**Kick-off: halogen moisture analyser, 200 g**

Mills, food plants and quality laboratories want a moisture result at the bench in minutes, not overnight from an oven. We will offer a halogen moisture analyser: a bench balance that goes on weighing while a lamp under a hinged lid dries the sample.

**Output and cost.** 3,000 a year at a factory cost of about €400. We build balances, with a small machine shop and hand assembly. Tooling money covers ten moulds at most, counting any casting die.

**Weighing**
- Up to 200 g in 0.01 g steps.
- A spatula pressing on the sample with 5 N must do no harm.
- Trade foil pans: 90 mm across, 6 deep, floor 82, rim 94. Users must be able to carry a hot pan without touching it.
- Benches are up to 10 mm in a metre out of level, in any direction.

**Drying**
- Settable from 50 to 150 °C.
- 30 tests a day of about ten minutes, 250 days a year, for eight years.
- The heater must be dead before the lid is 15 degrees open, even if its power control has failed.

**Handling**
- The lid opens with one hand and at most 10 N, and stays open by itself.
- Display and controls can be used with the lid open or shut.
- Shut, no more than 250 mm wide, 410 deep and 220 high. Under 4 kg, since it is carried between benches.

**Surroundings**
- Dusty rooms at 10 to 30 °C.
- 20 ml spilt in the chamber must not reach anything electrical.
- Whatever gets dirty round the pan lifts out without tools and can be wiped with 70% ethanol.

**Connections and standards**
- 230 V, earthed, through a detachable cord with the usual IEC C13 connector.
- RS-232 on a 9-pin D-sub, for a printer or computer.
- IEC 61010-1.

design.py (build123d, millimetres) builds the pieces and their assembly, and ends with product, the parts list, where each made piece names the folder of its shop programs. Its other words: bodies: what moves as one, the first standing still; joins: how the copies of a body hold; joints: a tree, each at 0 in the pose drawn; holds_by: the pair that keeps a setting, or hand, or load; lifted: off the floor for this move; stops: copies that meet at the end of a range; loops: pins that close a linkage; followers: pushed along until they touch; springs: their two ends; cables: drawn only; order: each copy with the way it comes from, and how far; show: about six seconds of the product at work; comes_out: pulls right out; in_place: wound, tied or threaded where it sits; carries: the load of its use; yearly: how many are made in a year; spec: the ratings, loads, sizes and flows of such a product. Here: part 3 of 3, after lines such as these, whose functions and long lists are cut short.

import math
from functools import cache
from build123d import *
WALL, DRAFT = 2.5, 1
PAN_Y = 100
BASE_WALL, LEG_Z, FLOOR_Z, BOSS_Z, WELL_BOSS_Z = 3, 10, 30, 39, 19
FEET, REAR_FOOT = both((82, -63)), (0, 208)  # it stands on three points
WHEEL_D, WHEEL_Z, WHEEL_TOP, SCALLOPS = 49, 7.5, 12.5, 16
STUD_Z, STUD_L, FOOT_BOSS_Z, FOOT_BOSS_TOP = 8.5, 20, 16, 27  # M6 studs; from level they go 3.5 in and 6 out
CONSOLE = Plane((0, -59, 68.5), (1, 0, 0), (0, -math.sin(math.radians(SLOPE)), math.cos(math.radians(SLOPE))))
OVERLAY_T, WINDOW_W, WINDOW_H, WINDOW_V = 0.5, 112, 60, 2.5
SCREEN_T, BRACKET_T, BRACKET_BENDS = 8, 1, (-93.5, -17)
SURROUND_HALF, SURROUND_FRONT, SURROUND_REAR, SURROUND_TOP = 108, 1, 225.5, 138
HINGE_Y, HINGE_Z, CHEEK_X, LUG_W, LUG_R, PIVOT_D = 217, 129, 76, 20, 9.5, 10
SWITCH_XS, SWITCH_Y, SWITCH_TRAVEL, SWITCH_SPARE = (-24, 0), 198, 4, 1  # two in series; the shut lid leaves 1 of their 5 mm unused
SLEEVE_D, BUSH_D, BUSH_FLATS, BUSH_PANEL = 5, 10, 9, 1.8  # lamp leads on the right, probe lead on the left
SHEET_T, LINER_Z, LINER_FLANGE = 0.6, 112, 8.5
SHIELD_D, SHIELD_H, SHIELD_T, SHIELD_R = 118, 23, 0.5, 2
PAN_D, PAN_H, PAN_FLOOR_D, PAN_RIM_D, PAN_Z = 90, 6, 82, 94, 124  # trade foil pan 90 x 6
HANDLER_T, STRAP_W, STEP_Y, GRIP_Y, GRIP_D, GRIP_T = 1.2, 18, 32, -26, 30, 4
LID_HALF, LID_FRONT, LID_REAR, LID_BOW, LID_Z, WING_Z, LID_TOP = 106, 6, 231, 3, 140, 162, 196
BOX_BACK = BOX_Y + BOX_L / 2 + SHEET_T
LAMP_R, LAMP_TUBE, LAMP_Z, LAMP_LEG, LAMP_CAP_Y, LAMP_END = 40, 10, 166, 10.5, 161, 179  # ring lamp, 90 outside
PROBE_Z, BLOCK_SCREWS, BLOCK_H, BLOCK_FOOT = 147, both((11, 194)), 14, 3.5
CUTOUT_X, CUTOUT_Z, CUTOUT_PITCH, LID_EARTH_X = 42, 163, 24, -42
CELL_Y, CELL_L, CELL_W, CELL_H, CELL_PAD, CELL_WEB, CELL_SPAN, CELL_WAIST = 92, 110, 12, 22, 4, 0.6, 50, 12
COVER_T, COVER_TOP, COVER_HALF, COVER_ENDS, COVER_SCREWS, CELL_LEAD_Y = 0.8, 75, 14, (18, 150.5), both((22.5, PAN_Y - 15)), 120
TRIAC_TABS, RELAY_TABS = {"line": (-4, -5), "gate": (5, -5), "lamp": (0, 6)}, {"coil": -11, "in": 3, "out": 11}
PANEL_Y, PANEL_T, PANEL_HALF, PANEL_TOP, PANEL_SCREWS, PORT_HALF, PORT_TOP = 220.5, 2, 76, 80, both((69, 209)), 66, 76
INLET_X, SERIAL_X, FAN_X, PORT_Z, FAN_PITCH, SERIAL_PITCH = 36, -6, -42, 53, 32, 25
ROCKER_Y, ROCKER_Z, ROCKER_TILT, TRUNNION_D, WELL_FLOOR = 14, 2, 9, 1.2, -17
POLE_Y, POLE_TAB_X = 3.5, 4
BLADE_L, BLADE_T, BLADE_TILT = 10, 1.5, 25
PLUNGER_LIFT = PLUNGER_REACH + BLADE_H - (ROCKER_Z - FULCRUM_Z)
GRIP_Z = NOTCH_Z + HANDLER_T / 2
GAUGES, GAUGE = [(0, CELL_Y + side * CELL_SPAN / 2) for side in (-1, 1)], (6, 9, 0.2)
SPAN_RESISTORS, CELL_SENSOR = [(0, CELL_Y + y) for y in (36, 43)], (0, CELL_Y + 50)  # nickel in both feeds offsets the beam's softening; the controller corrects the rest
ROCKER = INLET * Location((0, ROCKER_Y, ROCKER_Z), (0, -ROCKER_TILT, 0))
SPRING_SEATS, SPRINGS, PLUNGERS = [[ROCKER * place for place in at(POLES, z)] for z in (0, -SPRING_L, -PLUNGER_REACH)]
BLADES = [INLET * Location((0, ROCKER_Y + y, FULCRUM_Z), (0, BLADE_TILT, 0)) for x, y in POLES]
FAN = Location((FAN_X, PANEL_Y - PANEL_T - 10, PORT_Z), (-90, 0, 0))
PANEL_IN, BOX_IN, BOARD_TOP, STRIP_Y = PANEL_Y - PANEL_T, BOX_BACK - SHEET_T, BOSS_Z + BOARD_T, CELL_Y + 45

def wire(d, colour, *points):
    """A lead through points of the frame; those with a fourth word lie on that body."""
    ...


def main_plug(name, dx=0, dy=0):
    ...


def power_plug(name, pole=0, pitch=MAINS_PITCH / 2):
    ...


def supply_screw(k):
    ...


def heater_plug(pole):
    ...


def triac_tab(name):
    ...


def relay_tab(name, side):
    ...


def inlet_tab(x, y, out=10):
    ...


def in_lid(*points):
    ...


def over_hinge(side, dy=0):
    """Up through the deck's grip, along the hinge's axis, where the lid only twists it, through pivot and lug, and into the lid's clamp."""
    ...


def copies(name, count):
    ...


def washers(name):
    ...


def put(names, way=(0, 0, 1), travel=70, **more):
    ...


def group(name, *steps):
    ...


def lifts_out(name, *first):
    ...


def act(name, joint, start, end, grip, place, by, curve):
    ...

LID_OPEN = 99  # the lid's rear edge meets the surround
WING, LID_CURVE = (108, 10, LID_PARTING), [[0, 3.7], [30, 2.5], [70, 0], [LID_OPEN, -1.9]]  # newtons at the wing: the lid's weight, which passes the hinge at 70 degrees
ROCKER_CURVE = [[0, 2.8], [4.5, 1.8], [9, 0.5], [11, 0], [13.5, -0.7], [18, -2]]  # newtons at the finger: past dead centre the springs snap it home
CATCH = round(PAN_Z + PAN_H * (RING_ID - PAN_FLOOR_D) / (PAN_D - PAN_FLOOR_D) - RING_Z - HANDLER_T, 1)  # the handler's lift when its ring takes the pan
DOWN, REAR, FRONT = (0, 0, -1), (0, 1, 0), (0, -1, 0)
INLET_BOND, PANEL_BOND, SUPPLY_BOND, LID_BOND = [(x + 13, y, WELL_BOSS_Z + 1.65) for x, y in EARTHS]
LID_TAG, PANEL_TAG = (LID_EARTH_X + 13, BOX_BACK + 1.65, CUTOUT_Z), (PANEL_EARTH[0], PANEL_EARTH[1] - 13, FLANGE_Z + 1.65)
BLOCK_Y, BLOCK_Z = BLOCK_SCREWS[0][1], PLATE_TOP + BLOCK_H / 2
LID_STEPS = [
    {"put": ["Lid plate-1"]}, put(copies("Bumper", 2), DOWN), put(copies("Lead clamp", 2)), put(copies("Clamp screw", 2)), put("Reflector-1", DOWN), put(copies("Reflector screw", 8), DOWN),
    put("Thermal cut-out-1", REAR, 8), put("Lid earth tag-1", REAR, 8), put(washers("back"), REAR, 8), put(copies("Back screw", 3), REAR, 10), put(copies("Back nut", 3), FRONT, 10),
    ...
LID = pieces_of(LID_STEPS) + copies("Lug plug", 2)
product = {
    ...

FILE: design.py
    "joins": [
        *[[f"Foot wheel-{k}", f"Foot stud-{k}", "overmould"] for k in (1, 2)],
        *[[name, "Base-1", "glue"] for name in ["Rear foot-1", *copies("Guard foot", 2)]],
        *[[name, "Load cell-1", "glue"] for name in [*copies("Strain gauge", 4), *copies("Gauge seal", 4), *copies("Span resistor", 2), "Cell sensor-1", "Solder strip-1"]],
        *[[name, "Housing-1", "glue"] for name in ("Overlay-1", "Bubble level-1", "Touchscreen-1")],  # the screen's rim is taped, and its bracket takes the finger's push
        *[[name, "Lid plate-1", "glue"] for name in copies("Bumper", 2)],
        *[[f"Pivot clip-{k}", f"Pivot-{k}", "snap"] for k in (1, 2)],
        *[[name, "Lid plate-1", "snap"] for name in copies("Lug plug", 2)],
        *[[name, "Lamp tube-1", "snap"] for name in copies("Lamp clip", 3)],
        *[[name, "Housing-1", "snap"] for name in copies("Strain relief", 2)],
        ["Mains inlet-1", "Rear panel-1", "snap"],
        ["Filter foam-1", "Filter frame-1", "press"],
        ["Filter cover-1", "Filter frame-1", "snap"],
        *[[name, "Surround-1", "snap"] for name in copies("Lid switch", 2)],
        ["Liner-1", "Surround-1", "rests"],
        ["Grip-1", "Handler-1", "overmould"],
        ["Stem-1", "Spider-1", "stake"],
        ["Key pin-1", "Stem-1", "press"],
        ["Warning plate-1", "Grille-1", "glue"],
    ],
    "joints": [
        # The hand holds the lid only on its way; at either end its own weight keeps it on the stop
        {"name": "lid", "type": "hinge", "on": "frame", "moves": "lid", "at": [0, HINGE_Y, HINGE_Z], "axis": [-1, 0, 0], "range": [0, LID_OPEN], "holds_by": "hand"},
        *[{"name": f"switch pin {k}", "type": "slide", "on": "frame", "moves": f"switch pin {k}", "at": [x, SWITCH_Y, LID_Z], "axis": [0, 0, 1], "range": [-SWITCH_SPARE, SWITCH_TRAVEL]} for k, x in enumerate(SWITCH_XS, 1)],
        lifts_out("pan"), lifts_out("support", "pan", "handler"), lifts_out("shield", "pan", "handler", "support"),
        lifts_out("handler", "pan"),  # in use the pan stays in, and the ring carries it from CATCH upward
        # The feet level the instrument while it stands; it is lifted only to screw them right out
        *[{"name": name, "type": "screw", "on": "frame", "moves": name, "at": [x, y, FOOT_BOSS_Z], "axis": [0, 0, 1], "pitch": 1, "range": [-360 * (STUD_Z + STUD_L - FOOT_BOSS_Z + 0.5), 360 * (FOOT_BOSS_Z - WHEEL_TOP)], "comes_out": True, "lifted": True} for name, (x, y) in zip(("left foot", "right foot"), FEET)],
        {"name": "rocker", "type": "hinge", "on": "frame", "moves": "rocker", "at": list(ROCKER.position), "axis": list(ROCKER.y_axis.direction), "range": [0, 2 * ROCKER_TILT]},
        *[{"name": f"plunger {k}", "type": "slide", "on": "rocker", "moves": f"plunger {k}", "at": list(place.position), "axis": list(place.z_axis.direction), "range": [0, PLUNGER_LIFT]} for k, place in enumerate(PLUNGERS, 1)],
        *[{"name": f"blade {k}", "type": "hinge", "on": "frame", "moves": f"blade {k}", "at": list(place.position), "axis": list(-place.y_axis.direction), "range": [0, 2 * BLADE_TILT]} for k, place in enumerate(BLADES, 1)],
        {"name": "fan", "type": "hinge", "on": "frame", "moves": "fan", "at": list(FAN.position), "axis": [0, 1, 0]},
    ],
    "stops": [
        {"joint": "lid", "at": 0, "between": ["Bumper-1", "Surround-1"]},
        {"joint": "lid", "at": LID_OPEN, "between": ["Lid shell-1", "Surround-1"]},
        *[{"joint": "rocker", "at": angle, "between": ["Contact blade-1", "Mains inlet-1"]} for angle in (0, 2 * ROCKER_TILT)],
    ],
    "followers": [{"joint": f"switch pin {k}", "between": [f"Switch pin-{k}", "Lid plate-1"], "toward": 1} for k in (1, 2)],
    "loops": [{"between": [f"plunger {k}", f"blade {k}"], "at": list(place.position), "axis": list(place.y_axis.direction)} for k, place in enumerate(PLUNGERS, 1)],
    "springs": [{"copy": f"Rocker spring-{k}", "from": [f"plunger {k}", list(foot.position)], "to": ["rocker", list(seat.position)]} for k, foot, seat in zip((1, 2), SPRINGS, SPRING_SEATS)],
    "cables": [
        wire(2, "brown", *inlet_tab(-7, -15.5, 10), *inlet_tab(POLE_TAB_X, ROCKER_Y + POLE_Y, 10)[::-1]),
        wire(2, "blue", *inlet_tab(7, -15.5, 6), *inlet_tab(POLE_TAB_X, ROCKER_Y - POLE_Y, 6)[::-1]),
        wire(2, "brown", *inlet_tab(-POLE_TAB_X, ROCKER_Y + POLE_Y, 14), (32, 158, 64), (42, 124, 70), *power_plug("mains", -1)[::-1]),
        wire(2, "blue", *inlet_tab(-POLE_TAB_X, ROCKER_Y - POLE_Y, 14), (38, 160, 68), (49, 124, 73), *power_plug("mains", 1)[::-1]),
        wire(2, "green-yellow", *inlet_tab(0, -11.5, 16), (42, 168, 36), (32, 174, 22), INLET_BOND),
        wire(2, "green-yellow", SUPPLY_BOND, (-2, 172, 27), (12, 162, 44), (26, 146, 54), (26, 96, 62), (44, 76, 72), *supply_screw(0)[::-1]),
        wire(2, "green-yellow", PANEL_BOND, (32, 189, 22), (46, 191, 25), PANEL_TAG),
        wire(2, "brown", *power_plug("supply", -1), *supply_screw(-2)[::-1]),
        wire(2, "blue", *power_plug("supply", 1), *supply_screw(-1)[::-1]),
        *[wire(2, "brown", *heater_plug(name), *triac_tab(name)[::-1]) for name in TRIAC_TABS],
        wire(2, "brown", *triac_tab("lamp"), (72, 156, 74), *relay_tab("in", -1)[::-1]),
        wire(2, "blue", *heater_plug("neutral"), (54, 130, 76), (62, 165, 78), *relay_tab("in", 1)[::-1]),
        wire(SLEEVE_D, "white glass-braided", *over_hinge(1)),  # the second insulation of the three leads below
        wire(1.8, "brown", *relay_tab("out", -1), (78, 176, 81), (44, 184, 79), *over_hinge(1, -1.3), *in_lid((CUTOUT_X + 5, BOX_BACK + 40, CUTOUT_Z - 6), (CUTOUT_X, BOX_BACK + 22, CUTOUT_Z - 5))),
        wire(2, "brown", *in_lid((CUTOUT_X, BOX_BACK + 22, CUTOUT_Z + 5), (CUTOUT_X - 6, BOX_BACK + 36, CUTOUT_Z + 3), (8, BLOCK_Y + 16, BLOCK_Z + 3), (3.2, BLOCK_Y + 8, BLOCK_Z))),
        wire(1.8, "blue", *relay_tab("out", 1), (78, 190, 77), (44, 188, 75), *over_hinge(1), *in_lid((30, 219, 153), (0, BLOCK_Y + 20, BLOCK_Z), (-3.2, BLOCK_Y + 8, BLOCK_Z))),
        *[wire(2, "white", *in_lid((side * 3.2, BLOCK_Y - 8, BLOCK_Z), (side * 5, BLOCK_Y - 11, BLOCK_Z + 7), (side * LAMP_LEG, LAMP_END + 5, LAMP_Z - 2), (side * LAMP_LEG, LAMP_END, LAMP_Z))) for side in (-1, 1)],
        wire(1.8, "green-yellow", LID_BOND, (-2, 186, 28), (4, 180, 46), (12, 180, 70), *over_hinge(1, 1.3), *in_lid((30, 221, 168), (-16, 196, 178), (-20, 174, 172), LID_TAG)),
        *[wire(1.6, colour, *supply_screw(k), (40, 40, 68 + k), (20, 8, 60 + 2 * k), (-30, 10, 58 + 2 * k), *main_plug("supply", 3 - 2 * k)[::-1]) for k, colour in ((1, "black"), (2, "red"))],
        wire(3, "grey", *main_plug("heater"), (-20, 56, 79), (20, 72, 79), (74, 82, 78), *power_plug("control")[::-1]),
        *[wire(1.6, "grey", *main_plug("heater", dy=k), (-26 + k, 70, 72), (-24 + k, 140, 78), (0, 160 + k, 80), (50, 168 + k, 82), *relay_tab("coil", k)[::-1]) for k in (-1, 1)],  # the relay's coil, fed through the lid's two switches
        wire(3.5, "grey", *main_plug("screen"), (-50, 0, 46), (-16, -44, 42), tuple((CONSOLE * Pos(0, WINDOW_V, -WALL - SCREEN_T - 5)).position)),
        wire(3, "grey", *main_plug("serial"), (-40, 170, 60), (SERIAL_X, PANEL_IN - 22, PORT_Z), (SERIAL_X, PANEL_Y - 6, PORT_Z)),
        *[wire(1.2, colour, *main_plug("fan", dy=k), (-80 + k, 160, 52), (-56 + k, 196, 28), (FAN_X + 2 * k, PANEL_IN - 9, PORT_Z - 26), (FAN_X + 2 * k, PANEL_IN - 9, PORT_Z - 20)) for k, colour in ((-1, "red"), (1, "black"))],
        *[wire(1.2, "yellow", *main_plug("lid", k), (-42 + 2 * k, 84, 74), (-36 + 2 * k, 70, 88), (-34 + 2 * k, 76, 100), (-26 + 2 * k, 110, 98), (0.8 * x - 7, 186, 99), (x, SWITCH_Y, 106 - k / 2), (x, SWITCH_Y, SURROUND_TOP - 22))
          for k, x in zip((-3, -1, 1, 3), [x + side * 3 for x in SWITCH_XS for side in (-1, 1)])],  # the main board joins the two pairs in series
        wire(SLEEVE_D, "white", *main_plug("probe"), (-34, 168, 74), *over_hinge(-1), *in_lid((-40, 208, 150), (-24, 186, PROBE_Z), (-5, 181, PROBE_Z), (0, BOX_IN + 7, PROBE_Z))),
        wire(3.4, "black", *main_plug("cell"), (-34, 124, 52), (-34, 138, 44), (-29, 134, 36), (-25, CELL_LEAD_Y + 3, 36.5), (-20, CELL_LEAD_Y, 37), (-16, CELL_LEAD_Y, 37), (-12, CELL_LEAD_Y, 37), (-10, CELL_LEAD_Y + 2, 42), (-CELL_W / 2 - 0.8, STRIP_Y, BOSS_Z + CELL_H / 2)),
        *[wire(0.5, "white", (-1, y + dy, BOSS_Z + CELL_H + 0.2), (-CELL_W / 2 - 1, y + dy, BOSS_Z + CELL_H + 1), (-CELL_W / 2 - 0.8, STRIP_Y + (y + dy - STRIP_Y) / 2, BOSS_Z + 15)) for x, y in (*SPAN_RESISTORS, CELL_SENSOR) for dy in (-0.6, 0.6)],
        *[wire(0.6, "red and black", (0, y, z + lift / 5), (-CELL_W / 2 - 1, y + 4, z + lift), (-CELL_W / 2 - 2, STRIP_Y - 14, z - 5 * lift), (-CELL_W / 2 - 0.8, STRIP_Y - 4, z - 8 * lift)) for x, y in GAUGES for z, lift in ((BOSS_Z, -1), (BOSS_Z + CELL_H, 1))],
    ],
    # Wheels and grip are moulded round their metal, not pushed on
    "order": [
        {"put": ["Base-1"]}, put(["Rear foot-1", *copies("Guard foot", 2)], DOWN),
        *[step for k in (1, 2) for step in (group(f"foot {k}", {"put": [f"Foot stud-{k}"]}, put(f"Foot wheel-{k}", DOWN)), put(f"@foot {k}", DOWN))],
        put("Power supply-1"), put(copies("Supply screw", 2), DOWN), put(["Main board-1", "Power board-1"]), put(copies("Board screw", 8)),
        put(["Triac-1", "Lamp relay-1"]), put(washers("triac")), put([*copies("Triac screw", 2), *copies("Relay screw", 2)]),
        put(copies("Base earth tag", 4)), put(copies("Base earth washer", 4)), put(copies("Earth screw", 4)),
        group("arm", {"put": ["Load arm-1"]}, put("Load post-1"), put("Arm screw-3", DOWN)),
        group("cell", {"put": ["Load cell-1"]}, put(copies("Strain gauge", 2)), put(copies("Strain gauge", 4)[2:], DOWN), put("Solder strip-1", (-1, 0, 0)),
              put([*copies("Span resistor", 2), "Cell sensor-1"]), {"put": copies("Gauge seal", 4), "in_place": "poured"}, put("@arm"), put(copies("Arm screw", 2))),
        put("@cell"), put(copies("Cell screw", 2), DOWN), put("Down stop nut-1", DOWN), put("Down stop-1", DOWN), put("Up stop nut-1", FRONT, 16), put("Up stop-1"),
        put("Cell cover-1", travel=90), put(copies("Cover screw", 2)),
        group("panel", {"put": ["Rear panel-1"]}, put("Panel earth tag-1"), put(washers("panel")), put("Panel earth screw-1"), put("Panel earth nut-1", DOWN),
              put(["Mains inlet-1", "Mains rocker-1", *copies("Rocker spring", 2), *copies("Rocker plunger", 2), *copies("Contact blade", 2)], REAR),
              put("Serial socket-1", REAR), put(washers("socket"), REAR), put(copies("Jack screw", 2), REAR), put(copies("Socket nut", 2), FRONT),
              put(["Fan frame-1", "Fan rotor-1"], FRONT), put("Filter frame-1", REAR), put(copies("Fan screw", 4), REAR), put(washers("fan"), FRONT), put(copies("Fan nut", 4), FRONT),
              put("Filter foam-1", REAR), put("Filter cover-1", REAR)),
        put("@panel"), put(copies("Panel screw", 2)),
        # The lid's leads go through pivots and deck before the surround's screws are tightened, and are plugged in with the top standing behind the base
        group("top", {"put": ["Housing-1"]}, put("Touchscreen-1", -CONSOLE.z_dir), put("Screen bracket-1", DOWN), put(copies("Bracket screw", 4), DOWN), put("Bubble level-1"), put("Overlay-1", CONSOLE.z_dir),
              put("Surround-1"), put(copies("Surround screw", 4)), put([*copies("Lid switch", 2), *copies("Switch pin", 2)]), group("lid", *LID_STEPS), put("@lid"),
              *[put(f"{name}-{k}", way) for k, side in ((1, -1), (2, 1)) for name, way in (("Pivot", (side, 0, 0)), ("Pivot clip", REAR), ("Lug plug", (side, 0, 0)))], put(copies("Strain relief", 2), DOWN)),
        put("@top", travel=100), put(copies("Housing screw", 4), DOWN),
        group("handler", {"put": ["Handler-1"]}, put("Grip-1", FRONT)), group("support", {"put": ["Spider-1"]}, put("Stem-1", DOWN), put("Key pin-1", REAR)),
        *[put(name, aside={piece: [0, 300, 100] for piece in LID}) for name in ("Liner-1", "Draught shield-1", "@handler", "@support", "Sample pan-1")],  # with the lid out of the way
    ],
    "show": [
        {"move": {"lid": LID_OPEN}, "seconds": 1.2},
        {"move": {"handler": CATCH}, "seconds": 0.2},
        {"move": {"handler": CATCH + 40, "pan": 40}, "seconds": 0.8},
        {"move": {"handler": CATCH, "pan": 0}, "seconds": 0.8},
        {"move": {"handler": 0}, "seconds": 0.2},
        {"move": {"lid": 0}, "seconds": 1.2},
        {"light": True, "move": {"fan": 1440}, "seconds": 1.6, "steady": True},
    ],
    "carries": [{"on": ["Sample pan-1"], "newtons": 2}],
    "spec": {
        "size": [225, 365, 196], "grams": 3450,
        "volts": 230, "watts": 410, "ip": 20,
        "hot": {"Lamp tube-1": 450},
        "wetted": ["Sample pan-1"], "meets": ["water", "ethanol"], "range_c": [40, 165],
        "acts": [
            act("turn a foot to level", "left foot", 0, -720, "Foot wheel-1", (FEET[0][0] - WHEEL_D / 2, FEET[0][1], WHEEL_Z + 1), [["Foot stud-1", "Base-1"], "friction of the sole on the bench"], [[0, 25], [-30, 18], [-720, 18]]),
            act("key press", "rocker", 0, 2 * ROCKER_TILT, "Mains rocker-1", (ROCKER * Pos(7, 0, 2.9)).position,
                [*copies("Rocker spring", 2), *[[f"Rocker plunger-{k}", f"Contact blade-{k}"] for k in (1, 2)]], ROCKER_CURVE),
            act("lift the lid", "lid", 0, LID_OPEN, "Lid shell-1", WING, [], LID_CURVE),
            act("lift the pan with the handler", "handler", 0, 60, "Grip-1", (0, GRIP_Y, GRIP_Z), [], [[0, 0.47], [CATCH, 0.47], [CATCH + 1, 0.5], [60, 0.5]]),
            act("lift the pan off", "pan", 0, 60, "Sample pan-1", (PAN_RIM_D / 2, PAN_Y, PAN_Z + PAN_H), [], [[0, 0.03], [60, 0.03]]),
            act("lower the lid", "lid", LID_OPEN, 0, "Lid shell-1", WING, [], [[angle, -force] for angle, force in LID_CURVE[::-1]]),
            act("lift the pan support out", "support", 0, 60, "Spider-1", (0, PAN_Y + 30, PAN_Z), [], [[0, 0.12], [60, 0.12]]),
            act("lift the draught shield out", "shield", 0, 60, "Draught shield-1", (SHIELD_D / 2, PAN_Y, LINER_Z + SHIELD_H - 3), [], [[0, 0.75], [60, 0.75]]),
        ],
    },
}
